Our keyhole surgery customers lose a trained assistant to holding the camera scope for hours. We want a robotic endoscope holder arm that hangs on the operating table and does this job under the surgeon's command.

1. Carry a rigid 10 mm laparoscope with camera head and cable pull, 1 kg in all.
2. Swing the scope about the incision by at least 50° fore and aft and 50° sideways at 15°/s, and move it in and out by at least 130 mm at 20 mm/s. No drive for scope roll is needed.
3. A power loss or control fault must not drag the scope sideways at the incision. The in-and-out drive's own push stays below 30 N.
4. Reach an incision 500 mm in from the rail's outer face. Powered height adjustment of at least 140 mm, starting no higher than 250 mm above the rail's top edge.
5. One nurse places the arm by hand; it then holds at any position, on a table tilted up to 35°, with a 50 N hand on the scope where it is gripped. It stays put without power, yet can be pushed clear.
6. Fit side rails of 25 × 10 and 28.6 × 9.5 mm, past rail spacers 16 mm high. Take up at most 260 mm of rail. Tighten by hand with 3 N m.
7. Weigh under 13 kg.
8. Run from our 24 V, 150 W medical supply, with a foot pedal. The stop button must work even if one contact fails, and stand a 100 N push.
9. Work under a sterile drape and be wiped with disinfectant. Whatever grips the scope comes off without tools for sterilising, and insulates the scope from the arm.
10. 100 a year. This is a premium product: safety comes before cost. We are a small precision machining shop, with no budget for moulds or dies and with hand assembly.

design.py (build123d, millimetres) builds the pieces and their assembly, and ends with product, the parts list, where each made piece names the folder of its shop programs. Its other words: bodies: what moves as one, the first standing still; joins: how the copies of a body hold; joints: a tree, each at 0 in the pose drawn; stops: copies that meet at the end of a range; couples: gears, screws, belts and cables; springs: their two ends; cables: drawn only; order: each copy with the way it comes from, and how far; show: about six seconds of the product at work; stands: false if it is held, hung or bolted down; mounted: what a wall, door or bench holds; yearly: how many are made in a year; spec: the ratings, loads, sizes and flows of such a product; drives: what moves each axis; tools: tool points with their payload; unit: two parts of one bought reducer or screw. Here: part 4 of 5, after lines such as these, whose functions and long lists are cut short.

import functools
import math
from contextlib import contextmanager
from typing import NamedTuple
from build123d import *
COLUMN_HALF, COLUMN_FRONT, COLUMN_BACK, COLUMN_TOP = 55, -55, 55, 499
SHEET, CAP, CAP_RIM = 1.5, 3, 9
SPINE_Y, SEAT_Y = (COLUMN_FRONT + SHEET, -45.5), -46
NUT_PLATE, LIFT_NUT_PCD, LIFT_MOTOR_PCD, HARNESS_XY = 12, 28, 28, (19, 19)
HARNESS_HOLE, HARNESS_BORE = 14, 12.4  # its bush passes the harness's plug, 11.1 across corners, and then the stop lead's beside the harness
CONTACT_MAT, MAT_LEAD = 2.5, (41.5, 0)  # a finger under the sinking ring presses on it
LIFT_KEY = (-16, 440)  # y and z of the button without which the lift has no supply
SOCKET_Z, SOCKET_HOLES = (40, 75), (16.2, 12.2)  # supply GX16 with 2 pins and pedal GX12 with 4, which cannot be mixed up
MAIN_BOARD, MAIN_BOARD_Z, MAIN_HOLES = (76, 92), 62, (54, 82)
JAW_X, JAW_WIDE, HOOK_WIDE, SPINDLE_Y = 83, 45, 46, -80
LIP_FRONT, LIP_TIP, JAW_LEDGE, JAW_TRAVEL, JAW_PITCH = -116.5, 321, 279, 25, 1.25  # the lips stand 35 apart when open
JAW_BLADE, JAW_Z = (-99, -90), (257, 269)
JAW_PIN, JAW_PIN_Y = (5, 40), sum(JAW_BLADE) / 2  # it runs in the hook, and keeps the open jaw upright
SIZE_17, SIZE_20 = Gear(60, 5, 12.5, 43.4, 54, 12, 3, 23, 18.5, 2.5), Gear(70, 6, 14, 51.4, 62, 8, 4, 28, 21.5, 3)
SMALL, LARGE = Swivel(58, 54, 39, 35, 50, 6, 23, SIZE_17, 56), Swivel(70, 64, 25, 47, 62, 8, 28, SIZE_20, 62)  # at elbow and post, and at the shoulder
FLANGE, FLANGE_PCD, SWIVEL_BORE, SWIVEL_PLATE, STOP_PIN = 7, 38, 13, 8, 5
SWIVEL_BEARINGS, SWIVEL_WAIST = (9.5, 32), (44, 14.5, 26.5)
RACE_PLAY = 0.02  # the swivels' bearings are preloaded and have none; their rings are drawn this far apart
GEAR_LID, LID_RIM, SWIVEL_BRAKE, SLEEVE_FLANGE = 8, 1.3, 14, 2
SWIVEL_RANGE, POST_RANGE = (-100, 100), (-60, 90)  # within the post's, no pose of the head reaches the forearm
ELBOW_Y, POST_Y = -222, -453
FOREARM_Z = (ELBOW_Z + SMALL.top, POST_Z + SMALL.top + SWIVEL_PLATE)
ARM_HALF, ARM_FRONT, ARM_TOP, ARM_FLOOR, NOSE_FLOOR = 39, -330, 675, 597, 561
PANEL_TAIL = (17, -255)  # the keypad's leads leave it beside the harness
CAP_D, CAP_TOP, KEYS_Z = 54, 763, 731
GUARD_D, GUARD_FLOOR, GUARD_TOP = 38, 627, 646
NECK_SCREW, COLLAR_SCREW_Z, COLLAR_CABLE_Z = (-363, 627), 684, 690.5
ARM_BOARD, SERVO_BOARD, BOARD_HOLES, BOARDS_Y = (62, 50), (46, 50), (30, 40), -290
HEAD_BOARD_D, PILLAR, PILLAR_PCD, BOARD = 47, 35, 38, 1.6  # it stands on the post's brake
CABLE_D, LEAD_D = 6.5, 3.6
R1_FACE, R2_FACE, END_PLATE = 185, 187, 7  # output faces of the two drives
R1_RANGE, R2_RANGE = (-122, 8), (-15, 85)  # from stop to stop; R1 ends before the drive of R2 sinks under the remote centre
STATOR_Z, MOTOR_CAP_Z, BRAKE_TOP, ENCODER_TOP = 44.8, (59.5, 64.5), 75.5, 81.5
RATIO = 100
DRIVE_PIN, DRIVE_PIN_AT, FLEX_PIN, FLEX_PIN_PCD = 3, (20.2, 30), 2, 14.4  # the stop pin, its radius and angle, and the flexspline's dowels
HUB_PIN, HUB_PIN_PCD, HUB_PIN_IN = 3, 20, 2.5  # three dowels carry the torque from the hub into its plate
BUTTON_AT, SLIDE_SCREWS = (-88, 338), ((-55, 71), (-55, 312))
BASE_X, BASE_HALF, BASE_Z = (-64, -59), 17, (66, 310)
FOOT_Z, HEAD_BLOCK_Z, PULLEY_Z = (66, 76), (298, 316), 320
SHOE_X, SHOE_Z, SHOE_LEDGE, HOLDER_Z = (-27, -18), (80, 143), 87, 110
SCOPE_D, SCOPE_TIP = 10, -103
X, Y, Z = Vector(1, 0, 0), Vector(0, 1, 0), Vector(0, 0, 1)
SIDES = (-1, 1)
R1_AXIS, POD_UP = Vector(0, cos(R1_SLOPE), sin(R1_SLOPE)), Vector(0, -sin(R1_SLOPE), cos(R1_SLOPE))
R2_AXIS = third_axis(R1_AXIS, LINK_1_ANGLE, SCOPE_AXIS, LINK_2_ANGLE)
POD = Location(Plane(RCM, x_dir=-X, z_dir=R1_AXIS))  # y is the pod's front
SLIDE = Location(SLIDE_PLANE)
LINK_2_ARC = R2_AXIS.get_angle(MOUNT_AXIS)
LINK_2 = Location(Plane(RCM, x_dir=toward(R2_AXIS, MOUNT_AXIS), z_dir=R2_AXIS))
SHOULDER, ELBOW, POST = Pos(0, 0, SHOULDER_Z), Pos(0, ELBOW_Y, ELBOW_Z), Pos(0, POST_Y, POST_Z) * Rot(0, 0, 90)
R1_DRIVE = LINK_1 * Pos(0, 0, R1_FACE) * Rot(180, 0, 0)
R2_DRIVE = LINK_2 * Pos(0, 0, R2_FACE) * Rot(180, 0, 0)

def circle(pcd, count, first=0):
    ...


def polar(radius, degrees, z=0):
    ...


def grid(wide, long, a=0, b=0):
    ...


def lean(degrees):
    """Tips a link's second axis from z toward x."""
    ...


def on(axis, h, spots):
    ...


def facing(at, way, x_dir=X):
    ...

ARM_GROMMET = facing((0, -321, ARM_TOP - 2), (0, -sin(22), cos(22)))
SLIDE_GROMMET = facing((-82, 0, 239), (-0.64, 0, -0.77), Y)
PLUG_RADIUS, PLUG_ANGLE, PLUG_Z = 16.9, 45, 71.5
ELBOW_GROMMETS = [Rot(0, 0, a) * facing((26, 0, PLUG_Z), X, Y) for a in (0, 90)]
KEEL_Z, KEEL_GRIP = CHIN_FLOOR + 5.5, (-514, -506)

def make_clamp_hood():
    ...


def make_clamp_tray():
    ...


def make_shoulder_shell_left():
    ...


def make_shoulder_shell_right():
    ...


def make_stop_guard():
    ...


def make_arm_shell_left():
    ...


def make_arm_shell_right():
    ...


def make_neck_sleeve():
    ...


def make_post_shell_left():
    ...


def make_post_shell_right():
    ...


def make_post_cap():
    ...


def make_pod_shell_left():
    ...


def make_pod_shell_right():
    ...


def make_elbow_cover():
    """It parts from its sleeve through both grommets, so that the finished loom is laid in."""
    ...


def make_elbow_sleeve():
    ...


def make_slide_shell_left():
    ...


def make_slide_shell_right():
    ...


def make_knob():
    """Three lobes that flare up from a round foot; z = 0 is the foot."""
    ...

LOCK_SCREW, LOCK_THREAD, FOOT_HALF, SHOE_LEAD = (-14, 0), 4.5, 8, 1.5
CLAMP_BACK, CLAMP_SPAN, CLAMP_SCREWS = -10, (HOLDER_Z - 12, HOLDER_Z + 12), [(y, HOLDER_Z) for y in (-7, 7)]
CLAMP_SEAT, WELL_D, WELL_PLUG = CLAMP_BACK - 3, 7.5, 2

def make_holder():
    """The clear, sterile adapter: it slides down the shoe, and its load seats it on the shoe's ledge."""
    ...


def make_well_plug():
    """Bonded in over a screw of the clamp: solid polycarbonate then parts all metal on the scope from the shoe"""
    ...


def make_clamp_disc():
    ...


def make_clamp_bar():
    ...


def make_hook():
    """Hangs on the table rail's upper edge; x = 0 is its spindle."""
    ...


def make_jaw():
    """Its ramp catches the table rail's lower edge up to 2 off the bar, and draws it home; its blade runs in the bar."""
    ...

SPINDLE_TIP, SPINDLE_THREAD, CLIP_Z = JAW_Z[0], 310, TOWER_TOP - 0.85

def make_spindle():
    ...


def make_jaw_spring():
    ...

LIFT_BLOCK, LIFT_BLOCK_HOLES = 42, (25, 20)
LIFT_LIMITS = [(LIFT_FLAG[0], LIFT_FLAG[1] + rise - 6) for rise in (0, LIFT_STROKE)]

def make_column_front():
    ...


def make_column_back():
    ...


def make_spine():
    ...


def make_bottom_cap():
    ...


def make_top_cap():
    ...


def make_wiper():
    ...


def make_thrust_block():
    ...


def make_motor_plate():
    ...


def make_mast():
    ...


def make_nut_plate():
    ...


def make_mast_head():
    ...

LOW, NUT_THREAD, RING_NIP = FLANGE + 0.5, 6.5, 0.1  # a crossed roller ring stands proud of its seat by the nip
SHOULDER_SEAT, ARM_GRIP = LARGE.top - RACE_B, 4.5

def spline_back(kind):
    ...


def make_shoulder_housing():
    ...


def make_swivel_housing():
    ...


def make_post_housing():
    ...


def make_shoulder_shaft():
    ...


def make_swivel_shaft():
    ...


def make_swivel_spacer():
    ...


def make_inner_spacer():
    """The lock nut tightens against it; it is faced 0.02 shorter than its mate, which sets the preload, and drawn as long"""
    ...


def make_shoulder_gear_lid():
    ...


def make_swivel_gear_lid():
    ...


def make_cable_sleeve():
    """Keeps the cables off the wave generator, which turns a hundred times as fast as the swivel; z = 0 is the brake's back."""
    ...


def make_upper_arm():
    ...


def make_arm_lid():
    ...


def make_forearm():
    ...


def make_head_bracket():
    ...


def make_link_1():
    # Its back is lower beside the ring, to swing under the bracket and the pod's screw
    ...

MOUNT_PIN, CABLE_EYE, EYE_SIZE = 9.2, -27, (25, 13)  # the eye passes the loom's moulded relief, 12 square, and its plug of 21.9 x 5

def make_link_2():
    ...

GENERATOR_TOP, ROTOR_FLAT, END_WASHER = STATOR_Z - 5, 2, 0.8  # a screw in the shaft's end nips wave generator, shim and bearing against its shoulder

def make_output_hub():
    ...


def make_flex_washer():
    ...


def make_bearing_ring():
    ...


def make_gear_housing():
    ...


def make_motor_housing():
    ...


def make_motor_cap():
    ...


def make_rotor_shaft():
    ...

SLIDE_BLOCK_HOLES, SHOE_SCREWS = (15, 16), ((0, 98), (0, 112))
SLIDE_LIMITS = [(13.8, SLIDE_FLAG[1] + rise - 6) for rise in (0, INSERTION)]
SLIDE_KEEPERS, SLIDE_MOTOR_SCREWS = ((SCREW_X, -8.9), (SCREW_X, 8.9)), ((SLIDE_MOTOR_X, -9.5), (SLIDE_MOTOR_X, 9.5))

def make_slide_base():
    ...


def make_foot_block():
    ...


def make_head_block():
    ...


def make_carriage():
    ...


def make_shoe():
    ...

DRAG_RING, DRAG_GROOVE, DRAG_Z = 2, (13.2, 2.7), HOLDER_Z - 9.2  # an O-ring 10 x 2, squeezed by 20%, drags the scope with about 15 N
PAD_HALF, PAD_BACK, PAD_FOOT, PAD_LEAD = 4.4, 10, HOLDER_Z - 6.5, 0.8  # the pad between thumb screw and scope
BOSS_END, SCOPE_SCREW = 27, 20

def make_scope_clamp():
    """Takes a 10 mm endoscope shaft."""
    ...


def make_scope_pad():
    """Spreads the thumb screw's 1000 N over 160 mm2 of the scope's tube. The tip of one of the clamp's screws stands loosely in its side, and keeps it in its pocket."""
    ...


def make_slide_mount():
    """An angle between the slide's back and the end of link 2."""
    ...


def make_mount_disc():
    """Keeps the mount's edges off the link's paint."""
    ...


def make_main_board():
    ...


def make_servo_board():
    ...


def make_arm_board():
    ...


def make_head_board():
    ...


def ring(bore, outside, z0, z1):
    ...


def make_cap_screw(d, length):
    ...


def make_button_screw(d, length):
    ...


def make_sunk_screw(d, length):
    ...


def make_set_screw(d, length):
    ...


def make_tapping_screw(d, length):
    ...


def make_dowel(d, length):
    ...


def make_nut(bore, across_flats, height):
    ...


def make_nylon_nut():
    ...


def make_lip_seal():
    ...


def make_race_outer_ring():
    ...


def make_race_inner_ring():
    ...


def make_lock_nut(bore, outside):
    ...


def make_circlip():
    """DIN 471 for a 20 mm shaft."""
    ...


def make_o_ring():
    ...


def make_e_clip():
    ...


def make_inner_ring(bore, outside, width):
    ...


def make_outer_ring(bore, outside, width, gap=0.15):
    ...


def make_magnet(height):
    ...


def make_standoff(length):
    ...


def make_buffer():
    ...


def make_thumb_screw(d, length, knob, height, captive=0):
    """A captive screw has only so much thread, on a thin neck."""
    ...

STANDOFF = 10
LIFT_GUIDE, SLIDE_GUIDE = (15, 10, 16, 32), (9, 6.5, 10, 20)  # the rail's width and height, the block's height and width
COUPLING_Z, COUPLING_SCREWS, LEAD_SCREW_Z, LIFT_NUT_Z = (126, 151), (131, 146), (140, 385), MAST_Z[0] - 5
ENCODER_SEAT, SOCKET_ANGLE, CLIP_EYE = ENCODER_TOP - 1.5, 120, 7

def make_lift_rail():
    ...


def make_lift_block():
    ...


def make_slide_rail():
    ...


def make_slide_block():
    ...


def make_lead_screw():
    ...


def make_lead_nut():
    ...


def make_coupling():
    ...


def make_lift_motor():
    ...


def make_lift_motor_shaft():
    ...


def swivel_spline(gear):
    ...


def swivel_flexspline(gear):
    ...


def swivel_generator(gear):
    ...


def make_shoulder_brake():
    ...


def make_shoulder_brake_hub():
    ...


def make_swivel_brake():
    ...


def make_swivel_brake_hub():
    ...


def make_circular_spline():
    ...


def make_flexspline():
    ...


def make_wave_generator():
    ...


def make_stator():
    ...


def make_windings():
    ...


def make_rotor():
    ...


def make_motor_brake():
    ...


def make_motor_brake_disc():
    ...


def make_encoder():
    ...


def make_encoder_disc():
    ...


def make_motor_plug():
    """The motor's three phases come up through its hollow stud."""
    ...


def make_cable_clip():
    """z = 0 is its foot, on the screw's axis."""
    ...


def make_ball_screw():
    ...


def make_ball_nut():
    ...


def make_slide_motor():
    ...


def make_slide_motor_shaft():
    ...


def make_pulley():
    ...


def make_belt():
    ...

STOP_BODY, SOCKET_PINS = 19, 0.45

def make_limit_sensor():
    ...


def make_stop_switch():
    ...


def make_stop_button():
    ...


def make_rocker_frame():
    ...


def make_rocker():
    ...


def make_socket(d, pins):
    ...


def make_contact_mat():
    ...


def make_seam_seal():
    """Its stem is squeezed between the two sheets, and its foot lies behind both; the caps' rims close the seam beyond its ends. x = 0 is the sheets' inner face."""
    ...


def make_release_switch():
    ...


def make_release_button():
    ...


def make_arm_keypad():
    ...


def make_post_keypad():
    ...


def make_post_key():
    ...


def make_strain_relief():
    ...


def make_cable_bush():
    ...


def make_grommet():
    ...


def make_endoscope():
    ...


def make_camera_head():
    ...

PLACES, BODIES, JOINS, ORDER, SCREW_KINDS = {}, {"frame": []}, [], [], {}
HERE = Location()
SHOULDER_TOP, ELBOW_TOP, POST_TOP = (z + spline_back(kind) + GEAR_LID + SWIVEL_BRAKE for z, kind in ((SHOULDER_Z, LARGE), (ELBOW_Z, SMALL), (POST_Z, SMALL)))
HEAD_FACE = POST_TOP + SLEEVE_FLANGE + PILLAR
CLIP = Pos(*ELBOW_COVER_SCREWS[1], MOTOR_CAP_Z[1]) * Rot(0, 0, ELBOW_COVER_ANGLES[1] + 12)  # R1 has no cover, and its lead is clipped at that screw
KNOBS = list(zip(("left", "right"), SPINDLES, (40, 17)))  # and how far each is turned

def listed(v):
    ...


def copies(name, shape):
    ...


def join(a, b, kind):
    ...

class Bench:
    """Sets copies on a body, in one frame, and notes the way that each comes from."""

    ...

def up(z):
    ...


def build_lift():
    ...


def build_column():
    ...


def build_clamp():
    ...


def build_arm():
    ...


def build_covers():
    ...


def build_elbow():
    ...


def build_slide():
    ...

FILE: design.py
def build_holder():
    car = Bench("carriage", SLIDE)
    face = SHOE_X[1]
    car.fit("Shoe", X, 15)
    car.screws("Sunk", 3, 16, on("X", face, SHOE_SCREWS), X)
    with car.group("holder", Z, 70):
        holder = car.fit("Holder")
        car.fit("Scope clamp", X, 10)
        car.fit("Drag ring", -Z, 10, up(DRAG_Z))
        car.fit("Scope pad", Z, 25)
        car.stand("Washer M3", on("X", CLAMP_SEAT, CLAMP_SCREWS), -X)
        car.screws("Button", 3, 10, on("X", CLAMP_SEAT - 0.5, CLAMP_SCREWS), -X, 12)
        for plug in car.stand("Well plug", on("X", CLAMP_SEAT - 2.5, CLAMP_SCREWS), -X):
            join(plug, holder, "glue")
    car.stand("Thumb screw M4", on("Z", SHOE_Z[0], [LOCK_SCREW]), -Z)
    car.stand("Drag screw", [Vector(SCOPE_D, 0, HOLDER_Z)], X)
    car.fit("Thumb screw M5", Y, 30, facing((0, PAD_BACK + SCOPE_SCREW, HOLDER_Z), Y), "scope screw")
    car.put([car.set(name, body="scope") for name in ("Endoscope", "Camera head")], Z, HOLDER_Z + 15 - SCOPE_TIP)


for build in (build_lift, build_column, build_clamp, build_arm, build_covers, build_elbow, build_slide, build_holder):
    build()


# ======================================================================== Product
ALU, STEEL, NYLON = "aluminium 6061-T6", "stainless steel 304", "PA12"
WHITE, BLACK, BRIGHT = "#f0f0f0 paint", "#161616 paint", "aluminium"
MADE = {
    (NYLON, WHITE): ("Clamp hood", "Clamp tray", "Shoulder shell left", "Shoulder shell right", "Stop guard", "Arm shell left", "Arm shell right", "Post shell left", "Post shell right",
                     "Post cap", "Pod shell left", "Pod shell right", "Elbow cover", "Elbow sleeve", "Slide shell left", "Slide shell right"),
    (NYLON, BLACK): ("Neck sleeve", "Knob"),
    (NYLON, "white plastic"): ("Cable sleeve",),
    ("PC", "clear"): ("Holder", "Well plug"),
    ("aluminium 5052-H32", WHITE): ("Column front", "Column back"),
    ("aluminium 5052-H32", BRIGHT): ("Arm lid",),
    ("aluminium 5052-H32", "#2c3338 anodised"): ("Mount disc",),
    (ALU, WHITE): ("Top cap", "Bottom cap", "Mast head", "Link 1", "Link 2", "Head bracket"),
    (ALU, "#161616 anodised"): ("Clamp disc", "Clamp bar", "Forearm", "Slide mount", "Shoe", "Slide base", "Carriage", "Bearing ring"),
    (ALU, BRIGHT): ("Spine", "Thrust block", "Motor plate", "Mast", "Nut plate", "Shoulder housing", "Swivel housing", "Post housing", "Swivel spacer", "Inner spacer", "Upper arm",
                    "Shoulder gear lid", "Swivel gear lid", "Gear housing", "Motor housing", "Motor cap", "Foot block", "Head block"),
    ("aluminium 7075-T6", BRIGHT): ("Shoulder shaft", "Swivel shaft", "Hook", "Jaw"),
    ("stainless steel 303", "stainless steel"): ("Spindle", "Output hub", "Flex washer", "Rotor shaft", "Scope clamp", "Scope pad"),
    (STEEL, "stainless steel"): ("Jaw spring",),
    ("rubber NBR", "black rubber"): ("Wiper",),
    ("FR4", "green plastic"): ("Main board", "Servo board", "Arm board", "Head board"),
}


def thread(male, d, pitch, start, end):
    return {"male": male, "d": d, "pitch": pitch, "from": listed(start), "to": listed(end)}


def axial(male, d, pitch, z0, z1, x=0, y=0):
    return thread(male, d, pitch, (x, y, z0), (x, y, z1))


def unit(name, material, **parts):
    """The parts of one bought unit, each as (finish, grams, threads...)."""
    return {part.replace("_", " "): {"bought": name, "material": material, "finish": finish, "grams": grams, **({"threads": threads} if threads else {})}
            for part, (finish, grams, *threads) in parts.items()}


def block_threads(guide, holes, depth):
    return [thread(False, 3, 0.5, (x, guide[2], z), (x, guide[2] - depth, z)) for x, z in grid(*holes)]


BRAKE_THREADS = [axial(False, 3, 0.5, GEAR_LID + SWIVEL_BRAKE, GEAR_LID + SWIVEL_BRAKE - 6, *p) for p in circle(PILLAR_PCD, 2)]
PIECES = {
    **{name: {"folder": name.lower().replace(" ", "_"), "material": material, "finish": finish} for (material, finish), names in MADE.items() for name in names},
    **{name: {"bought": standard, "finish": "stainless steel"} for name, standard in SCREW_KINDS.items()},
    **{f"Bearing {size} {part}": {"bought": f"BEARING {size}"} for size in (6805, 608, 686) for part in ("inner", "outer")},
    **{f"Dowel {size}": {"bought": f"ISO2338 {size}"} for size in ("2x6", "3x8", "4x24", "5x16", "5x40")},
    **{f"Magnet {size}": {"bought": f"MAGNET {size}"} for size in ("4x4", "4x2")},
    "Thin nut M8": {"bought": "ISO4035 M8x1"}, "Thin nut M6": {"bought": "ISO4035 M6x0.75"}, "E-clip": {"bought": "DIN6799 6"},
    "Washer M3": {"bought": "ISO7089 M3", "finish": "stainless steel"}, "Washer M6": {"bought": "ISO7089 M6"}, "Lock nut M6": {"bought": "ISO7040 M6", "finish": "blackened steel"},
    "Drag ring": {"bought": "ORING 10x2", "material": "rubber EPDM"},
    **unit("ball bearing MR115-ZZ, 5 x 11 x 4", "bearing steel", Bearing_MR115_outer=("steel", 1), Bearing_MR115_inner=("steel", 0.5)),
    **unit("crossed roller bearing 20 x 36 x 8", "bearing steel", Crossed_roller_outer=("steel", 24), Crossed_roller_inner=("steel", 16)),
    **unit("shaft seal 26 x 32 x 2, single lip, NBR", "rubber NBR", Lip_seal=("black rubber", 1)),
    **unit("slotted lock nut M25x1.5, 32 x 6, with locking insert", "steel", Lock_nut_M25=("blackened steel", 13, axial(False, 25, 1.5, 0, 6))),
    **unit("slotted lock nut M30x1.5, 38 x 6, with locking insert", "steel", Lock_nut_M30=("blackened steel", 18, axial(False, 30, 1.5, 0, 6))),
    **unit("ball bearing 6704-ZZ, 20 x 27 x 4", "bearing steel", Bearing_6704_outer=("steel", 3.7), Bearing_6704_inner=("steel", 2.2)),
    **unit("external circlip DIN 471 20 x 1.2", "spring steel", Circlip=("blackened steel", 1.4)),
    **unit("hardened dowel pin ISO 8734 3 m6 x 8", "bearing steel", Shoulder_dowel=("ground steel", 0.44)),
    **unit("hardened dowel pin ISO 8734 2.5 m6 x 8", "bearing steel", Swivel_dowel=("ground steel", 0.3)),
    **unit("crossed roller bearing 30 x 55 x 10, split outer ring, 8.36 kN", "bearing steel", Shoulder_bearing_outer=("ground steel", 70.7), Shoulder_bearing_inner=("ground steel", 49.3)),
    **unit("hardened dowel pin ISO 8734 3 m6 x 16", "bearing steel", Drive_stop_pin=("ground steel", 0.9)),
    **unit("hardened dowel pin ISO 8734 5 m6 x 16", "bearing steel", Stop_pin=("ground steel", 2.4)),
    **unit("wide washer ISO 7093 M4, 12 x 1", STEEL, Stop_washer=("stainless steel", 0.8)),
    **unit("extra wide washer ISO 7094 M6, 22 x 2", "steel", Wide_washer_M6=("blackened steel", 5.4)),
    **unit("shim ring 8 x 12 x 1", "steel", Shim_8x12=("steel", 0.5)),
    **unit("shim ring 6 x 8 x 0.5", "steel", Shim_6x8=("steel", 0.1)),
    **unit("shim ring 5 x 7 x 1", "steel", Shim_5x7=("steel", 0.15)),
    **unit("wide washer DIN 9021 M2.5, 8 x 0.8", STEEL, End_washer=("stainless steel", 0.3)),
    **unit("thrust washer 8 x 14 x 1, bronze", "phosphor bronze", Thrust_washer=("bronze", 0.9)),
    **unit("brass board spacer M3 x 10, male and female", "brass", Standoff=("brass", 2.2, axial(True, 3, 0.5, -0.75, -6), axial(False, 3, 0.5, STANDOFF, STANDOFF - 6))),
    **unit("aluminium board spacer M3 x 35, male and female", ALU, Pillar=("aluminium", 2.5, axial(True, 3, 0.5, -0.75, -6), axial(False, 3, 0.5, PILLAR, PILLAR - 6))),
    **unit("rubber buffer 8 x 8 with M3 stud", "rubber", Buffer=("black rubber", 1, axial(True, 3, 0.5, 0, -5))),
    **unit("miniature ball guide 15, rail 280 long with two blocks of 4.6 kN", "bearing steel", Lift_rail=("ground steel", 297), Lift_block=("ground steel", 59, *block_threads(LIFT_GUIDE, LIFT_BLOCK_HOLES, 4))),
    **unit("miniature ball guide 9, rail 200 long with a long block of 2.5 kN", "bearing steel", Slide_rail=("ground steel", 76), Slide_block=("ground steel", 26, *block_threads(SLIDE_GUIDE, SLIDE_BLOCK_HOLES, 3))),
    **unit("lead screw Tr12 x 3 with flanged bronze nut, self-locking, end machined", "steel", Lead_screw=("steel", 160, axial(True, 8, 1, 154, 164)), Lead_nut=("bronze", 70)),
    **unit("ball screw and nut 8 x 2, thread 230 long, ends machined, 1.3 kN", "bearing steel", Ball_screw=("steel", 88, axial(True, 6, 0.75, 315, PULLEY_Z - 0.3)), Ball_nut=("steel", 20)),
    **unit("slit shaft coupling 20 x 25, bores 8", ALU, Coupling=("aluminium", 17, *[thread(False, 3, 0.5, (10, 0, z), (4, 0, z)) for z in COUPLING_SCREWS])),
    **unit("geared DC motor 36 x 90, planetary 19 to 1, 24 V 1 A, 300 rpm, 0.6 N m", "steel", Lift_motor=("steel", 367, *[axial(False, 3, 0.5, 0, -7, *p) for p in circle(LIFT_MOTOR_PCD, 4, 45)]), Lift_motor_shaft=("steel", 11)),
    **unit("strain wave reducer, size 20 flat cup set with hollow input shaft, ratio 100, 95 N m momentary", "alloy steel",
           Shoulder_spline=("grey steel", 77), Shoulder_flexspline=("bright steel", 23), Shoulder_wave_generator=("bright steel", 86)),
    **unit("strain wave reducer, size 17 flat cup set with hollow input shaft, ratio 100, 71 N m momentary", "alloy steel",
           Swivel_spline=("grey steel", 48), Swivel_flexspline=("bright steel", 16), Swivel_wave_generator=("bright steel", 53)),
    **unit("spring-applied friction brake 62 x 14, bore 20, 0.7 N m, released by 24 V 9 W", "steel", Shoulder_brake=("blackened steel", 190, *BRAKE_THREADS), Shoulder_brake_hub=("steel", 22)),
    **unit("spring-applied friction brake 56 x 14, bore 20, 0.5 N m, released by 24 V 7 W", "steel", Swivel_brake=("blackened steel", 145, *BRAKE_THREADS), Swivel_brake_hub=("steel", 19)),
    **unit("strain wave reducer, size 11 cup set with flatted bore, ratio 100, 5 N m, 25 N m momentary", "alloy steel", Circular_spline=("grey steel", 25), Flexspline=("bright steel", 10), Wave_generator=("bright steel", 15)),
    **unit("frameless torque motor 40 x 8, bore 17, 24 V, 0.1 N m, 1.1 A", "steel", Stator=("steel", 29.5), Windings=("copper", 30), Rotor=("nickel", 22.4)),
    **unit("permanent-magnet power-off brake 27 x 11, 0.2 N m, released by 24 V 4 W", "steel", Motor_brake=("blackened steel", 28), Motor_brake_disc=("steel", 7)),
    **unit("multi-turn absolute encoder 27 x 6, 17 bit, 5 V", "PC", Encoder=("black plastic", 6), Encoder_disc=("steel", 2)),
    **unit("right-angle keyed motor plug, 3 poles, M5 stud, 2 A", "brass", Motor_plug=("nickel", 2, axial(True, 5, 0.8, 0, -4.5))),
    **unit("brushless servo motor 26 x 48 with encoder and brake, 24 V 15 W, 0.03 N m", "steel", Slide_motor=("blackened steel", 112, *[axial(False, 3, 0.5, 0, -5, 0, y) for _, y in SLIDE_MOTOR_SCREWS]),
           Slide_motor_shaft=("steel", 4)),
    **unit("timing pulley GT2, 20 teeth, 6 mm belt, bore 5", ALU, Pulley=("aluminium", 6, thread(False, 3, 0.5, (0, -8, 4), (0, -2.5, 4)))),
    **unit("timing belt round-tooth 2 mm, 6 wide, endless, 116 long, 58 teeth", "rubber", Belt=("black rubber", 1)),
    **unit("safety contact mat 93 x 2.5 with a square opening, 24 V, closes at 10 N, end resistor 8k2, self-adhesive", "PET", Contact_mat=("#dcdcdc plastic", 9)),
    **unit("T sealing profile 8 x 2.5, stem 2.4, EPDM, cut 475 long", "rubber EPDM", Seam_seal=("#9a9a9a rubber", 7)),
    **unit("Hall limit sensor 14 x 6 x 8, 5 V", "PBT-GF30", Limit_sensor=("black plastic", 2)),
    **unit("emergency stop button 16 mm, 25 mm head, twist release, 2 NC, 24 V 5 A", "PC", Stop_switch=("black plastic", 12, axial(True, 16, 1, 0, -9)), Stop_button=("#c4161c plastic", 5)),
    **unit("panel nut M16x1, 18 across flats", "brass", Stop_nut=("nickel", 1.4, axial(False, 16, 1, 0, 2)), Socket_nut=("nickel", 1.4, axial(False, 16, 1, 0, 2))),
    **unit("lit rocker switch with splash frame, 22 x 28.5 cut-out, 2 poles, 24 V 16 A", "PA6", Rocker_frame=("black plastic", 18), Rocker=("#12a150 plastic", 3)),
    **unit("round locking panel socket GX16, 2 pins, 7 A", "zinc", Socket=("nickel", 12, axial(True, 16, 1, -SHEET, 10))),
    **unit("round locking panel socket GX12, 4 pins, 3 A", "zinc", Pedal_socket=("nickel", 7, axial(True, 12, 1, -SHEET, 10))),
    **unit("panel nut M12x1, 14 across flats", "brass", Pedal_socket_nut=("nickel", 1, axial(False, 12, 1, 0, 2))),
    **unit("push button 12 mm, 2 NO, 24 V 0.2 A", "PC", Release_switch=("black plastic", 4, axial(True, 12, 0.75, 0, -9)), Release_button=("#1f6fd6 plastic", 1)),
    **unit("push button 12 mm, grey, 2 NO, 24 V 0.2 A", "PC", Lift_switch=("black plastic", 4, axial(True, 12, 0.75, 0, -9)), Lift_button=("#8a8f94 plastic", 1)),
    **unit("panel nut M12x0.75, 14 across flats", "brass", Release_nut=("nickel", 1, axial(False, 12, 0.75, 0, 2))),
    **unit("membrane keypad 60 x 86, 4 keys, a power lamp and 7 lamps multiplexed on 4 lines, 5 V, self-adhesive", "PET", Arm_keypad=("#e4e6e8 plastic", 6)),
    **unit("keypad 17 x 49 with 3 silicone keys, one with 2 contacts, 5 V, self-adhesive", "PC", Post_keypad=("#2a2c30 plastic", 1), Post_key=("#d8dadc plastic", 0.2)),
    **unit("moulded strain relief 12 square, for 6.5 cable", "TPE", Strain_relief=("#d6d6d6 plastic", 1)),
    **unit("push-in rubber cable bush for a 20 hole, bore 14", "rubber", Cable_bush=("black rubber", 2)),
    **unit("nylon cable bush for a 14 hole, 12 long", "PA6", Harness_bush=("black plastic", 0.5)),
    **unit("rubber grommet for a 9 hole and 6.5 cable", "rubber", Grommet=("#d0d0d0 rubber", 0.4)),
    **unit("screw-on nylon clip for 3.6 cable", "PA6", Cable_clip=("white plastic", 0.3)),
    **unit("captive fluted thumb screw M4 x 12, head 10", STEEL, Thumb_screw_M4=("stainless steel", 5, axial(True, 4, 0.7, LOCK_THREAD - 12, -12))),
    **unit("fluted thumb screw M5 x 20", STEEL, Thumb_screw_M5=("stainless steel", 28, axial(True, 5, 0.8, 0, -SCOPE_SCREW))),
    **unit("set screw M4 x 5 with nylon tip", STEEL, Drag_screw=("stainless steel", 0.4, axial(True, 4, 0.7, 0, -5))),
    **unit("rigid laparoscope 10 x 280 with camera head", STEEL, Endoscope=("stainless steel", 210), Camera_head=("#121212 plastic", 190)),
}
PIECES["Endoscope"]["prop"] = PIECES["Camera head"]["prop"] = True
PIECES["Spindle"]["threads"] = [axial(True, 8, JAW_PITCH, SPINDLE_TIP, SPINDLE_THREAD)]
PIECES["Jaw"]["threads"] = [axial(False, 8, JAW_PITCH, JAW_Z[1], JAW_Z[0], 0, SPINDLE_Y)]
for shaft, kind, d in (("Swivel shaft", SMALL, 25), ("Shoulder shaft", LARGE, 30)):
    PIECES[shaft]["threads"] = [axial(True, d, 1.5, kind.top - 0.5, kind.top + NUT_THREAD)]
for springy in ("Flexspline", "Shoulder flexspline", "Swivel flexspline", "Circlip"):
    PIECES[springy]["flexible"] = True


def joint(name, kind, parent, child, at, axis, span=None, **words):
    return {"name": name, "type": kind, "on": parent, "moves": child, "at": listed(at), "axis": listed(axis), **({"range": list(span)} if span else {}), **words}


SWIVELS = (("shoulder", "mast", "upper arm", SHOULDER * up(SHOULDER_SEAT), SWIVEL_RANGE, "Shoulder housing-1", ["Shoulder brake-1", "Shoulder brake hub-1"]),
           ("elbow", "upper arm", "forearm", ELBOW * up(SWIVEL_BEARINGS[1]), SWIVEL_RANGE, "Swivel housing-1", ["Swivel brake-1", "Swivel brake hub-1"]),
           ("post", "forearm", "head", POST * up(SWIVEL_BEARINGS[1]), POST_RANGE, "Post housing-1", ["Swivel brake-2", "Swivel brake hub-2"]))
SWIVEL_GEARS = (("shoulder", "upper arm", SHOULDER * up(spline_back(LARGE)), RATIO, ["Shoulder wave generator-1", "Shoulder flexspline-1"]),
                ("elbow", "forearm", ELBOW * up(spline_back(SMALL)), RATIO, ["Swivel wave generator-1", "Swivel flexspline-1"]),
                ("post", "forearm", POST * up(spline_back(SMALL)), -RATIO, ["Swivel wave generator-2", "Swivel flexspline-2"]))
HEAD_AXES = (("R1", "head", "link 1", R1_DRIVE, R1_AXIS, R1_RANGE), ("R2", "link 1", "link 2", R2_DRIVE, R2_AXIS, R2_RANGE))
CLAMPS = [(k, (hand, spot)) for k, (hand, spot, _) in enumerate(KNOBS, 1)]
SLIDE_BENCH = Bench("link 2", SLIDE)


def way_of(body, *spots, frame=HERE):
    return [(body, (frame * Pos(*p)).position) for p in spots]


def cable(d, finish, corners, radius=0):
    """A cable along corners (body, point), each rounded to the radius or to 3.3 diameters."""
    bodies, spots = zip(*corners)
    runs = [b - a for a, b in zip(spots, spots[1:])]
    legs = [0, *[(radius or 3.3 * d) * math.tan(math.radians(a.get_angle(b)) / 2) for a, b in zip(runs, runs[1:])], 0]
    shares = [min(1, run.length / (a + b + 1e-9)) for run, a, b in zip(runs, legs, legs[1:])]
    legs = [leg * min(shares[max(k - 1, 0):k + 1]) for k, leg in enumerate(legs)]
    through = []
    for k, run in enumerate(runs):
        way = run.normalized()
        ends = [(bodies[k], spots[k] + way * legs[k]), (bodies[k + 1], spots[k + 1] - way * legs[k + 1])]
        if (ends[1][1] - ends[0][1]).length < d:
            ends = ends[-1:] if k == len(runs) - 1 else ends[:1]
        through += [[body, [round(c, 2) for c in p], [round(c, 3) for c in way]] for body, p in ends]
    return {"d": d, "finish": finish, "through": through}


GREY, DARK, RED = "#cfcfcf rubber", "black rubber", "red rubber"
MAIN_FACE, ARM_FACE = SPINE_Y[1] + STANDOFF + BOARD, FOREARM_Z[1] + STANDOFF + BOARD
OVER_ELBOW = ELBOW_TOP + 6.5  # the leads run between the brake and the cover
SIDE_ENTRY = 2.7  # the height of the mouth of a socket that lies on its board
SERVO_MOUTHS = [FOREARM_Z[0] - 1 - level * (STANDOFF + BOARD) - SIDE_ENTRY for level in (1, 2, 3)]
EYE = LINK_2 * lean(LINK_2_ARC) * Pos(CABLE_EYE, 0, 0)
# Sockets, in each board's own x and y
MAIN_PLUGS = {"supply": (-22, -34), "pedal": (-31, 2), "lift": (0, 41), "low": (10, -41), "high": (16, -41), "mat": (4, -41), "lift key": (-2, -41), "harness": (31, -30), "stop": (25, -18)}
SERVO_PLUGS = {"motor": (-SERVO_BOARD[0] / 2, 0), "front": (SERVO_BOARD[0] / 2, 6), "rear": (SERVO_BOARD[0] / 2, -6)}
ARM_PLUGS = {"bus": (ARM_BOARD[0] / 2, -6), "harness": (0, 12), "shoulder": (6, 20), "elbow": (-6, 20), "keypad": (25, 14), "head": (0, -21)}
HEAD_PLUGS = {"arm": (0, -7.5), "R1": (0, 0), "head": (0, 7.5), "brake": (9, -15), "keypad": (0, 15.5)}


def on_main(plug, y=MAIN_FACE, aside=0):
    return (MAIN_PLUGS[plug][0] + aside, y, MAIN_BOARD_Z - MAIN_PLUGS[plug][1])


def on_arm(plug, z=ARM_FACE, aside=0):
    return (ARM_PLUGS[plug][0] + aside, BOARDS_Y + ARM_PLUGS[plug][1], z)


def on_servo(plug, z, out=0):
    x, y = SERVO_PLUGS[plug]
    return (x + math.copysign(out, x), BOARDS_Y - y, z)


def on_head(plug, z=HEAD_FACE):
    return (HEAD_PLUGS[plug][0], POST_Y - HEAD_PLUGS[plug][1], z)


def up_the_mast(plug, x, y, across):
    """From the main board through the lift's loop and the mast to the shoulder's bore."""
    return (way_of("frame", on_main(plug), on_main(plug, y - 38), (MAIN_PLUGS[plug][0], y - 38, 12), (x + 8, y, 12))
            + way_of("mast", (x, y, 150), (x, y, 420), (across, 0, 490)))


def through_elbow(across, end):
    """Along the upper arm's box, up the elbow's bore and down on to the arm board."""
    return way_of("upper arm", (across, ELBOW_Y + 50, 574), (across, ELBOW_Y + 28, 567), (across, ELBOW_Y + 2, 567)) + way_of("forearm", (across, ELBOW_Y + 2, OVER_ELBOW), *end)


def drive_tails(body, frame, start, *round_the_plug):
    """Where a drive's cable is stripped, three tails go to the plugs of motor, brake and encoder."""
    ends = [(2, polar(PLUG_RADIUS, PLUG_ANGLE, PLUG_Z) + (start - polar(PLUG_RADIUS, PLUG_ANGLE, PLUG_Z)).normalized() * 3.2, ()),
            *[(1.5, polar(15.5, SOCKET_ANGLE - 11, z + 2.2), round_the_plug) for z in (MOTOR_CAP_Z[1], BRAKE_TOP)]]
    return [cable(d, DARK, way_of(body, start, *by, end, frame=frame)) for d, end, by in ends]


# Supply: 24 V 6.3 A from an external medical supply, through the lower socket and the rocker to the main board.
# Rails: 24 V logic, always on, fused with 2 A; 24 V motor, fused with 5 A, through relays K1 and K2 in series and a soft start; 3.3 V on each board with a controller; 5 V 0.5 A on main and arm board, for sensors and encoders.
# Stop button: four cores, one contact in the coil of each relay. The controller reads both contacts, and tries each relay alone at every start.
# Main board: pedal socket (upper, fused and clamped), lift motor (1 A; limited to 1.5 A going up and 0.27 A going down), its two limit sensors, and the contact mat, which blocks its way down.
# Relay K3 in the lift motor's supply closes only while the column's lift button is held, without the controller. The controller reads K3 back, and locks the lift while R1 or R2 runs.
# Arm board: fed with both rails and CAN by the harness; arm keypad, shoulder brake (0.38 A), elbow and post brake (0.29 A each), and the flat bus lead along the three servo boards.
# It fuses what goes on in thin cores: the head's 24 V with 1 A (its three motor brakes take 0.45 A), the swivels' brakes with 1.5 A, and the head's 5 V with 0.5 A.
# The swivels' brakes hang on the logic rail, so that the arm can be swung clear with the stop pressed or the motor fuse blown.
# They open only while a release key both pulls UNLOCK low and PERMIT high; PERMIT switches their supply without the controller.
# Servo boards: one each for R1, R2 and the slide: three phases, the motor's brake and its encoder, all by the grey cable to the head board.
# Their comparators limit the slide to 0.37 A, which is 25 N, and R1 and R2, whose plugs have a bridge, to 1.8 A.
# Head board: post keypad and post brake; it hands R1 on through the post's bore, and R2 and the slide with its limit sensors and blue button by one grey loom.
# The loom is stripped in the elbow cover: the cores of R2 end there, and those of the slide run on unbroken.
# Grey cables and the leads of the drives are screened, with thin ETFE cores: 0.14 mm2 for phases and supply, 0.08 mm2 for the rest, 28 at most.
# Supply and pedal are outside, and are left out. Every axis runs only while its key or pedal is held. Each cable ends in a keyed plug.
CABLES = [
    cable(3, RED, way_of("frame", (-3.6, 41.5, SOCKET_Z[0]), (-3.6, 30, SOCKET_Z[0]), (-25, 22, 60), (-25, -9, 92), (-37, -10, 94))),
    cable(2, RED, way_of("frame", (-37, -18, 106), (-28, -18, 106), on_main("supply"))),
    cable(3, DARK, way_of("frame", (-2.7, 41.5, SOCKET_Z[1]), (-2.7, 28, SOCKET_Z[1]), (-24, 22, SOCKET_Z[1] + 8), (-31, -5, 70), on_main("pedal"))),
    *[cable(1.5, finish, way_of("frame", (11.85 * side, 0, 20), (11.85 * side, 0, 13), on_main("lift", -24, side), on_main("lift", aside=side))) for side, finish in zip(SIDES, (DARK, RED))],
    *[cable(1.5, DARK, way_of("frame", (x, -41.5, z - 3), (x, -41.5, z - 9), (30, y, z - 22), (30, y, 135), (22, -24, 112), on_main(plug, -24), on_main(plug)))
      for (x, z), y, plug in zip(LIFT_LIMITS, (-40, -43), ("low", "high"))],
    cable(4.5, DARK, up_the_mast("harness", HARNESS_XY[0] + 1.2, HARNESS_XY[1], 0) + way_of("upper arm", (0, 0, 602), (0, -38.5, 602), (0, -38.5, 572)) + through_elbow(0, [(0, ELBOW_Y - 41, OVER_ELBOW), on_arm("harness")])),
    cable(1.5, DARK, way_of("frame", (*MAT_LEAD, COLUMN_TOP), (*MAT_LEAD, 125), (36, -24, 108), on_main("mat", -24), on_main("mat"))),
    cable(1.5, DARK, way_of("frame", (12.5 - COLUMN_HALF, *LIFT_KEY), (-37, *LIFT_KEY), (-MAT_LEAD[0], 0, LIFT_KEY[1] - 30), (-MAT_LEAD[0], 0, 135), (-30, -24, 128), (-28, -24, 110),
                              on_main("lift key", -24), on_main("lift key"))),
    cable(3, RED, up_the_mast("stop", HARNESS_XY[0] - 2.6, HARNESS_XY[1], -3.8) + way_of("upper arm", (-3.8, 0, GUARD_FLOOR - STOP_BODY))),
    cable(2, DARK, way_of("upper arm", (5, -20, SHOULDER_TOP), (5, -20, 594), (5, -38, 594), (5, -38, 573)) + through_elbow(3.8, [(6, ELBOW_Y - 47, OVER_ELBOW), on_arm("shoulder")])),
    cable(2, DARK, way_of("forearm", (-12, ELBOW_Y - 14, ELBOW_TOP), (-12, ELBOW_Y - 14, OVER_ELBOW), (-6, ELBOW_Y - 47, OVER_ELBOW), on_arm("elbow"))),
    *[cable(1, DARK, way_of("forearm", *[(PANEL_TAIL[0] + 3.5 * side, PANEL_TAIL[1], z) for z in (ARM_TOP - 0.5, 670)], (22 + 2 * side, -272, 668), on_arm("keypad", aside=side)))
      for side in SIDES],  # a flat lead of five cores for each row of its plug
    cable(1.2, GREY, way_of("forearm", on_arm("bus", ARM_FACE + SIDE_ENTRY), (35.3, on_arm("bus")[1], ARM_FACE + SIDE_ENTRY), on_servo("front", SERVO_MOUTHS[0], 12.3), on_servo("front", SERVO_MOUTHS[0]))),
    *[cable(1.2, GREY, way_of("forearm", on_servo(plug, a), on_servo(plug, a, 8), on_servo(plug, b, 8), on_servo(plug, b))) for plug, a, b in zip(("rear", "front"), SERVO_MOUTHS, SERVO_MOUTHS[1:])],
    *[cable(LEAD_D, GREY, way_of("forearm", on_servo("motor", z), on_servo("motor", z, 11.5), (-34.5, BOARDS_Y - 2 - 6 * k, 636 - 6 * k), (-24 + 4 * k, -321 - k, 651 - 1.5 * k), (-3.5 + k, -319.5 - k / 2, 661 - k)), 10.9)
      for k, z in enumerate(SERVO_MOUTHS)],
    cable(CABLE_D, GREY, way_of("forearm", (0, 0, -10), (0, 0, 58), frame=ARM_GROMMET)
          + way_of("forearm", (0, -391, 731), (0, -391, COLLAR_CABLE_Z), on_head("arm", COLLAR_CABLE_Z), on_head("arm")), 19.6),
    cable(2, DARK, way_of("forearm", on_head("brake", POST_TOP), on_head("brake"))),
    cable(1, DARK, way_of("forearm", *[(0, POST_Y + y, z) for y, z in ((-CAP_D / 2 - 1, KEYS_Z), (-8, KEYS_Z), (-8, 756), (14, 756), (14, 727), (-24.25, 727), (-24.25, 708))],
                          on_head("keypad", 708), on_head("keypad"))),  # long enough to lift the cap off
    cable(LEAD_D, DARK, way_of("forearm", on_head("R1")) + way_of("head", (0, POST_Y, KEEL_Z))  # the bight in the pod's back gives the lead that winds on the brake's drum as R1 turns
          + way_of("head", (0, -38, 135.3), (22.7, -36.5, 135.3), (22.7, -35.5, R1_FACE - PLUG_Z), frame=POD)
          + way_of("link 1", (0, CLIP_EYE - 36, PLUG_Z - MOTOR_CAP_Z[1]), (0, CLIP_EYE + 3, PLUG_Z - MOTOR_CAP_Z[1]), frame=R1_DRIVE * CLIP), 10.9),
    *drive_tails("link 1", R1_DRIVE, polar(17.8, 8, PLUG_Z), polar(23.5, 38, PLUG_Z), polar(21, 75, PLUG_Z)),
    cable(CABLE_D, GREY, way_of("forearm", on_head("head"), on_head("head", COLLAR_CABLE_Z), (0, -525, COLLAR_CABLE_Z))
          + way_of("link 1", (30, -551, 689.5), (64, -556, 688), (104, -588, 655), (150, -598, 635), (178, -548, 612), (130, -508, 580))
          + way_of("link 2", (0, 0, 62), (0, 0, -7), frame=R2_DRIVE * ELBOW_GROMMETS[1]), 24),
    *drive_tails("link 2", R2_DRIVE, polar(18, 90, PLUG_Z)),
    cable(LEAD_D, DARK, way_of("link 2", *[polar(18.2, angle, PLUG_Z + rise) for angle, rise in ((87, 1), (60, 5.5), (30, 5.5), (3, 1))], frame=R2_DRIVE), 10.9),
    cable(CABLE_D, GREY, way_of("link 2", (0, 0, -7), (0, 0, 18), frame=R2_DRIVE * ELBOW_GROMMETS[0]) + way_of("link 2", (0, 0, 112), (0, 0, 162), frame=EYE)
          + way_of("link 2", (-114, 0, 139), (-104, 0, 178), frame=SLIDE) + way_of("link 2", (0, 0, 20), (0, 0, -12), frame=SLIDE * SLIDE_GROMMET) + way_of("link 2", (-73, 0, BASE_Z[1] - 48), frame=SLIDE), 24),
    *[cable(1.5, DARK, way_of("link 2", *route, (-70, 17.9, 248 + k), (-74, 9 - k, 254), (-76, 9 - k, BASE_Z[1] - 48), frame=SLIDE))
      for k, route in ((0, [(-54.5, 13.8, SLIDE_LIMITS[0][1] + 11), (-54.5, 13.8, 228), (-55, 17.9, 244)]), (3, [(-54.5, 13.8, SLIDE_LIMITS[1][1] - 3), (-54.5, 17.9, 251)]))],
    cable(1.5, DARK, way_of("link 2", (BUTTON_AT[0], -10, BUTTON_AT[1] + 2), (BUTTON_AT[0], 10, BUTTON_AT[1] + 2), (-84, 18, 325), (-80, 18, 290), (-78, 13, 290), frame=SLIDE)),
]

if __name__ == "__main__":
    assembly = Compound(children=[
        *copies("Spine", make_spine()),  # Spine
        *copies("Main board", make_main_board()),  # Main board
        *copies("Mast", make_mast()),  # Mast
        *copies("Top cap", make_top_cap()),  # Top cap
        *copies("Wiper", make_wiper()),  # Wiper
        *copies("Mast head", make_mast_head()),  # Mast head
        *copies("Shoulder shaft", make_shoulder_shaft()),  # Shoulder shaft
        *copies("Shoulder housing", make_shoulder_housing()),  # Shoulder housing
        *copies("Swivel shaft", make_swivel_shaft()),  # Swivel shaft
        *copies("Swivel housing", make_swivel_housing()),  # Swivel housing
        *copies("Post housing", make_post_housing()),  # Post housing
        *copies("Swivel spacer", make_swivel_spacer()),  # Swivel spacer
        *copies("Inner spacer", make_inner_spacer()),  # Inner spacer
        *copies("Shoulder gear lid", make_shoulder_gear_lid()),  # Shoulder gear lid
        *copies("Swivel gear lid", make_swivel_gear_lid()),  # Swivel gear lid
        *copies("Cable sleeve", make_cable_sleeve()),  # Cable sleeve
        *copies("Nut plate", make_nut_plate()),  # Nut plate
        *copies("Thrust block", make_thrust_block()),  # Thrust block
        *copies("Motor plate", make_motor_plate()),  # Motor plate
        *copies("Bottom cap", make_bottom_cap()),  # Bottom cap
        *copies("Column front", make_column_front()),  # Column front
        *copies("Column back", make_column_back()),  # Column back
        *copies("Clamp disc", make_clamp_disc()),  # Clamp disc
        *copies("Clamp bar", make_clamp_bar()),  # Clamp bar
        *copies("Jaw spring", make_jaw_spring()),  # Jaw spring
        *copies("Jaw", make_jaw()),  # Jaw
        *copies("Hook", make_hook()),  # Hook
        *copies("Spindle", make_spindle()),  # Spindle
        *copies("Clamp hood", make_clamp_hood()),  # Clamp hood
        *copies("Clamp tray", make_clamp_tray()),  # Clamp tray
        *copies("Knob", make_knob()),  # Knob
        *copies("Upper arm", make_upper_arm()),  # Upper arm
        *copies("Arm lid", make_arm_lid()),  # Arm lid
        *copies("Forearm", make_forearm()),  # Forearm
        *copies("Servo board", make_servo_board()),  # Servo board
        *copies("Arm board", make_arm_board()),  # Arm board
        *copies("Head bracket", make_head_bracket()),  # Head bracket
        *copies("Gear housing", make_gear_housing()),  # Gear housing
        *copies("Output hub", make_output_hub()),  # Output hub
        *copies("Bearing ring", make_bearing_ring()),  # Bearing ring
        *copies("Flex washer", make_flex_washer()),  # Flex washer
        *copies("Motor housing", make_motor_housing()),  # Motor housing
        *copies("Rotor shaft", make_rotor_shaft()),  # Rotor shaft
        *copies("Motor cap", make_motor_cap()),  # Motor cap
        *copies("Link 1", make_link_1()),  # Link 1
        *copies("Shoulder shell left", make_shoulder_shell_left()),  # Shoulder shell left
        *copies("Stop guard", make_stop_guard()),  # Stop guard
        *copies("Shoulder shell right", make_shoulder_shell_right()),  # Shoulder shell right
        *copies("Neck sleeve", make_neck_sleeve()),  # Neck sleeve
        *copies("Arm shell left", make_arm_shell_left()),  # Arm shell left
        *copies("Arm shell right", make_arm_shell_right()),  # Arm shell right
        *copies("Post cap", make_post_cap()),  # Post cap
        *copies("Head board", make_head_board()),  # Head board
        *copies("Post shell left", make_post_shell_left()),  # Post shell left
        *copies("Post shell right", make_post_shell_right()),  # Post shell right
        *copies("Pod shell left", make_pod_shell_left()),  # Pod shell left
        *copies("Pod shell right", make_pod_shell_right()),  # Pod shell right
        *copies("Link 2", make_link_2()),  # Link 2
        *copies("Elbow cover", make_elbow_cover()),  # Elbow cover
        *copies("Elbow sleeve", make_elbow_sleeve()),  # Elbow sleeve
        *copies("Slide base", make_slide_base()),  # Slide base
        *copies("Slide mount", make_slide_mount()),  # Slide mount
        *copies("Mount disc", make_mount_disc()),  # Mount disc
        *copies("Carriage", make_carriage()),  # Carriage
        *copies("Foot block", make_foot_block()),  # Foot block
        *copies("Head block", make_head_block()),  # Head block
        *copies("Slide shell left", make_slide_shell_left()),  # Slide shell left
        *copies("Slide shell right", make_slide_shell_right()),  # Slide shell right
        *copies("Shoe", make_shoe()),  # Shoe
        *copies("Holder", make_holder()),  # Holder
        *copies("Well plug", make_well_plug()),  # Well plug
        *copies("Scope clamp", make_scope_clamp()),  # Scope clamp
        *copies("Scope pad", make_scope_pad()),  # Scope pad
        *copies("Lift rail", make_lift_rail()),  # Lift rail
        *copies("Washer M6", ring(6.4, 12, 0, 1.6)),  # Washer M6
        *copies("Lift block", make_lift_block()),  # Lift block
        *copies("Limit sensor", make_limit_sensor()),  # Limit sensor
        *copies("Standoff", make_standoff(STANDOFF)),  # Standoff
        *copies("Pillar", make_standoff(PILLAR)),  # Pillar
        *copies("Magnet 4x4", make_magnet(4)),  # Magnet 4x4
        *copies("Cable bush", make_cable_bush()),  # Cable bush
        *copies("Contact mat", make_contact_mat()),  # Contact mat
        *copies("Stop pin", make_dowel(STOP_PIN, 16)),  # Stop pin
        *copies("Shoulder bearing outer", make_race_outer_ring()),  # Shoulder bearing outer
        *copies("Shoulder bearing inner", make_race_inner_ring()),  # Shoulder bearing inner
        *copies("Lock nut M30", make_lock_nut(30, 38)),  # Lock nut M30
        *copies("Shoulder dowel", make_dowel(SIZE_20.boss_m, 8)),  # Shoulder dowel
        *copies("Shoulder flexspline", swivel_flexspline(SIZE_20)),  # Shoulder flexspline
        *copies("Shoulder spline", swivel_spline(SIZE_20)),  # Shoulder spline
        *copies("Shoulder wave generator", swivel_generator(SIZE_20)),  # Shoulder wave generator
        *copies("Swivel dowel", make_dowel(SIZE_17.boss_m, 8)),  # Swivel dowel
        *copies("Swivel flexspline", swivel_flexspline(SIZE_17)),  # Swivel flexspline

        *copies("Swivel spline", swivel_spline(SIZE_17)),  # Swivel spline
        *copies("Swivel wave generator", swivel_generator(SIZE_17)),  # Swivel wave generator
        *copies("Bearing 6704 outer", make_outer_ring(20, 27, 4)),  # Bearing 6704 outer
        *copies("Bearing 6704 inner", make_inner_ring(20, 27, 4)),  # Bearing 6704 inner
        *copies("Circlip", make_circlip()),  # Circlip
        *copies("Bearing 6805 outer", make_outer_ring(25, 37, 7, RACE_PLAY)),  # Bearing 6805 outer
        *copies("Bearing 6805 inner", make_inner_ring(25, 37, 7)),  # Bearing 6805 inner
        *copies("Lock nut M25", make_lock_nut(25, 32)),  # Lock nut M25
        *copies("Lead nut", make_lead_nut()),  # Lead nut
        *copies("Lead screw", make_lead_screw()),  # Lead screw
        *copies("Bearing 608 outer", make_outer_ring(8, 22, 7)),  # Bearing 608 outer
        *copies("Bearing 608 inner", make_inner_ring(8, 22, 7)),  # Bearing 608 inner
        *copies("Shim 8x12", ring(8.1, 12, 0, 1)),  # Shim 8x12
        *copies("Thin nut M8", make_nut(8, 13, 4)),  # Thin nut M8
        *copies("Lift motor", make_lift_motor()),  # Lift motor
        *copies("Lift motor shaft", make_lift_motor_shaft()),  # Lift motor shaft
        *copies("Coupling", make_coupling()),  # Coupling
        *copies("Seam seal", make_seam_seal()),  # Seam seal
        *copies("Rocker frame", make_rocker_frame()),  # Rocker frame
        *copies("Rocker", make_rocker()),  # Rocker
        *copies("Socket", make_socket(16, 2)),  # Socket
        *copies("Socket nut", make_nut(16, 18, 2)),  # Socket nut
        *copies("Pedal socket", make_socket(12, 4)),  # Pedal socket
        *copies("Pedal socket nut", make_nut(12, 14, 2)),  # Pedal socket nut
        *copies("Dowel 5x16", make_dowel(5, 16)),  # Dowel 5x16
        *copies("Dowel 5x40", make_dowel(*JAW_PIN)),  # Dowel 5x40
        *copies("Harness bush", ring(HARNESS_BORE, HARNESS_HOLE + 0.04, 0, NUT_PLATE)),  # Harness bush
        *copies("Thrust washer", ring(8.1, 14, 0, 1)),  # Thrust washer
        *copies("E-clip", make_e_clip()),  # E-clip
        *copies("Stop washer", ring(4.3, 12, 0, 1)),  # Stop washer
        *copies("Shoulder brake", make_shoulder_brake()),  # Shoulder brake
        *copies("Shoulder brake hub", make_shoulder_brake_hub()),  # Shoulder brake hub
        *copies("Swivel brake", make_swivel_brake()),  # Swivel brake
        *copies("Swivel brake hub", make_swivel_brake_hub()),  # Swivel brake hub
        *copies("Crossed roller outer", ring(27.9, 36, 0, 8)),  # Crossed roller outer
        *copies("Crossed roller inner", ring(20, 27.5, 0, 8)),  # Crossed roller inner
        *copies("Lip seal", make_lip_seal()),  # Lip seal
        *copies("Drive stop pin", make_dowel(DRIVE_PIN, 16)),  # Drive stop pin
        *copies("Dowel 2x6", make_dowel(FLEX_PIN, 6)),  # Dowel 2x6
        *copies("Dowel 3x8", make_dowel(HUB_PIN, 8)),  # Dowel 3x8
        *copies("Shim 5x7", ring(5.1, 7, 0, 1)),  # Shim 5x7
        *copies("End washer", ring(2.7, 8, 0, END_WASHER)),  # End washer
        *copies("Flexspline", make_flexspline()),  # Flexspline
        *copies("Circular spline", make_circular_spline()),  # Circular spline
        *copies("Wave generator", make_wave_generator()),  # Wave generator
        *copies("Bearing MR115 outer", make_outer_ring(5, 11, 4)),  # Bearing MR115 outer
        *copies("Bearing MR115 inner", make_inner_ring(5, 11, 4)),  # Bearing MR115 inner
        *copies("Stator", make_stator()),  # Stator
        *copies("Windings", make_windings()),  # Windings
        *copies("Rotor", make_rotor()),  # Rotor
        *copies("Motor plug", make_motor_plug()),  # Motor plug
        *copies("Cable clip", make_cable_clip()),  # Cable clip
        *copies("Motor brake", make_motor_brake()),  # Motor brake
        *copies("Motor brake disc", make_motor_brake_disc()),  # Motor brake disc
        *copies("Encoder", make_encoder()),  # Encoder
        *copies("Encoder disc", make_encoder_disc()),  # Encoder disc
        *copies("Stop switch", make_stop_switch()),  # Stop switch
        *copies("Stop button", make_stop_button()),  # Stop button
        *copies("Stop nut", make_nut(16, 18, 2)),  # Stop nut
        *copies("Strain relief", make_strain_relief()),  # Strain relief
        *copies("Arm keypad", make_arm_keypad()),  # Arm keypad
        *copies("Post keypad", make_post_keypad()),  # Post keypad
        *copies("Post key", make_post_key()),  # Post key
        *copies("Grommet", make_grommet()),  # Grommet
        *copies("Slide rail", make_slide_rail()),  # Slide rail
        *copies("Slide block", make_slide_block()),  # Slide block
        *copies("Magnet 4x2", make_magnet(2)),  # Magnet 4x2
        *copies("Ball nut", make_ball_nut()),  # Ball nut
        *copies("Ball screw", make_ball_screw()),  # Ball screw
        *copies("Bearing 686 outer", make_outer_ring(6, 13, 5)),  # Bearing 686 outer
        *copies("Bearing 686 inner", make_inner_ring(6, 13, 5)),  # Bearing 686 inner
        *copies("Buffer", make_buffer()),  # Buffer
        *copies("Shim 6x8", ring(6.1, 8, 0, 0.5)),  # Shim 6x8
        *copies("Thin nut M6", make_nut(6, 10, 3)),  # Thin nut M6
        *copies("Slide motor", make_slide_motor()),  # Slide motor
        *copies("Slide motor shaft", make_slide_motor_shaft()),  # Slide motor shaft
        *copies("Pulley", make_pulley()),  # Pulley
        *copies("Belt", make_belt()),  # Belt
        *copies("Wide washer M6", ring(6.6, 22, 0, 2)),  # Wide washer M6
        *copies("Lock nut M6", make_nylon_nut()),  # Lock nut M6
        *copies("Dowel 4x24", make_dowel(4, 24)),  # Dowel 4x24
        *copies("Release switch", make_release_switch()),  # Release switch
        *copies("Release button", make_release_button()),  # Release button
        *copies("Lift switch", make_release_switch()),  # Lift switch
        *copies("Lift button", make_release_button()),  # Lift button
        *copies("Release nut", make_nut(12, 14, 2)),  # Release nut
        *copies("Washer M3", ring(3.2, 7, 0, 0.5)),  # Washer M3
        *copies("Thumb screw M4", make_thumb_screw(4, 12, 10, 9, LOCK_THREAD)),  # Thumb screw M4
        *copies("Drag screw", make_set_screw(4, 5)),  # Drag screw
        *copies("Drag ring", make_o_ring()),  # Drag ring
        *copies("Thumb screw M5", make_thumb_screw(5, SCOPE_SCREW, 20, 18)),  # Thumb screw M5
        *copies("Endoscope", make_endoscope()),  # Endoscope
        *copies("Camera head", make_camera_head()),  # Camera head
        *copies("Button screw M2.5x10", make_button_screw(2.5, 10)),  # Button screw M2.5x10
        *copies("Button screw M3x10", make_button_screw(3, 10)),  # Button screw M3x10
        *copies("Button screw M3x6", make_button_screw(3, 6)),  # Button screw M3x6
        *copies("Button screw M3x8", make_button_screw(3, 8)),  # Button screw M3x8
        *copies("Button screw M4x12", make_button_screw(4, 12)),  # Button screw M4x12
        *copies("Button screw M4x8", make_button_screw(4, 8)),  # Button screw M4x8
        *copies("Button screw M5x14", make_button_screw(5, 14)),  # Button screw M5x14
        *copies("Cap screw M2.5x12", make_cap_screw(2.5, 12)),  # Cap screw M2.5x12
        *copies("Cap screw M2.5x6", make_cap_screw(2.5, 6)),  # Cap screw M2.5x6
        *copies("Cap screw M2.5x8", make_cap_screw(2.5, 8)),  # Cap screw M2.5x8
        *copies("Cap screw M2x20", make_cap_screw(2, 20)),  # Cap screw M2x20
        *copies("Cap screw M2x6", make_cap_screw(2, 6)),  # Cap screw M2x6
        *copies("Cap screw M2x8", make_cap_screw(2, 8)),  # Cap screw M2x8
        *copies("Cap screw M3x10", make_cap_screw(3, 10)),  # Cap screw M3x10
        *copies("Cap screw M3x12", make_cap_screw(3, 12)),  # Cap screw M3x12
        *copies("Cap screw M3x16", make_cap_screw(3, 16)),  # Cap screw M3x16
        *copies("Cap screw M3x6", make_cap_screw(3, 6)),  # Cap screw M3x6
        *copies("Cap screw M3x8", make_cap_screw(3, 8)),  # Cap screw M3x8
        *copies("Cap screw M4x12", make_cap_screw(4, 12)),  # Cap screw M4x12
        *copies("Cap screw M4x16", make_cap_screw(4, 16)),  # Cap screw M4x16
        *copies("Cap screw M4x18", make_cap_screw(4, 18)),  # Cap screw M4x18
        *copies("Cap screw M6x20", make_cap_screw(6, 20)),  # Cap screw M6x20
        *copies("Cap screw M6x25", make_cap_screw(6, 25)),  # Cap screw M6x25
        *copies("Cap screw M6x40", make_cap_screw(6, 40)),  # Cap screw M6x40
        *copies("Cap screw M6x8", make_cap_screw(6, 8)),  # Cap screw M6x8
        *copies("Set screw M3x3", make_set_screw(3, 3)),  # Set screw M3x3
        *copies("Set screw M3x5", make_set_screw(3, 5)),  # Set screw M3x5
        *copies("Set screw M3x6", make_set_screw(3, 6)),  # Set screw M3x6
        *copies("Sunk screw M2.5x6", make_sunk_screw(2.5, 6)),  # Sunk screw M2.5x6
        *copies("Sunk screw M2.5x8", make_sunk_screw(2.5, 8)),  # Sunk screw M2.5x8
        *copies("Sunk screw M2x8", make_sunk_screw(2, 8)),  # Sunk screw M2x8
        *copies("Sunk screw M3x10", make_sunk_screw(3, 10)),  # Sunk screw M3x10
        *copies("Sunk screw M3x14", make_sunk_screw(3, 14)),  # Sunk screw M3x14
        *copies("Sunk screw M3x16", make_sunk_screw(3, 16)),  # Sunk screw M3x16
        *copies("Sunk screw M3x8", make_sunk_screw(3, 8)),  # Sunk screw M3x8
        *copies("Sunk screw M4x12", make_sunk_screw(4, 12)),  # Sunk screw M4x12
        *copies("Sunk screw M4x16", make_sunk_screw(4, 16)),  # Sunk screw M4x16
        *copies("Sunk screw M5x16", make_sunk_screw(5, 16)),  # Sunk screw M5x16
        *copies("Sunk screw M6x40", make_sunk_screw(6, 40)),  # Sunk screw M6x40
        *copies("Tapping screw 2.2x6.5", make_tapping_screw(2.2, 6.5)),  # Tapping screw 2.2x6.5
        *copies("Tapping screw 2.9x9.5", make_tapping_screw(2.9, 9.5)),  # Tapping screw 2.9x9.5
    ])

product = {
    "name": "Robotic endoscope holder",
    "yearly": 100,
    "pieces": PIECES,
    "bodies": BODIES,
    # The inner rings of the bearings MR115, 686 and 6704 are pressed on k5 seats, which are drawn at their nominal size
    # Screws in the lift, the swivels, the drives and the spindles' tips, all set screws and the ball screw's nut are set in thread locker
    "joins": JOINS,
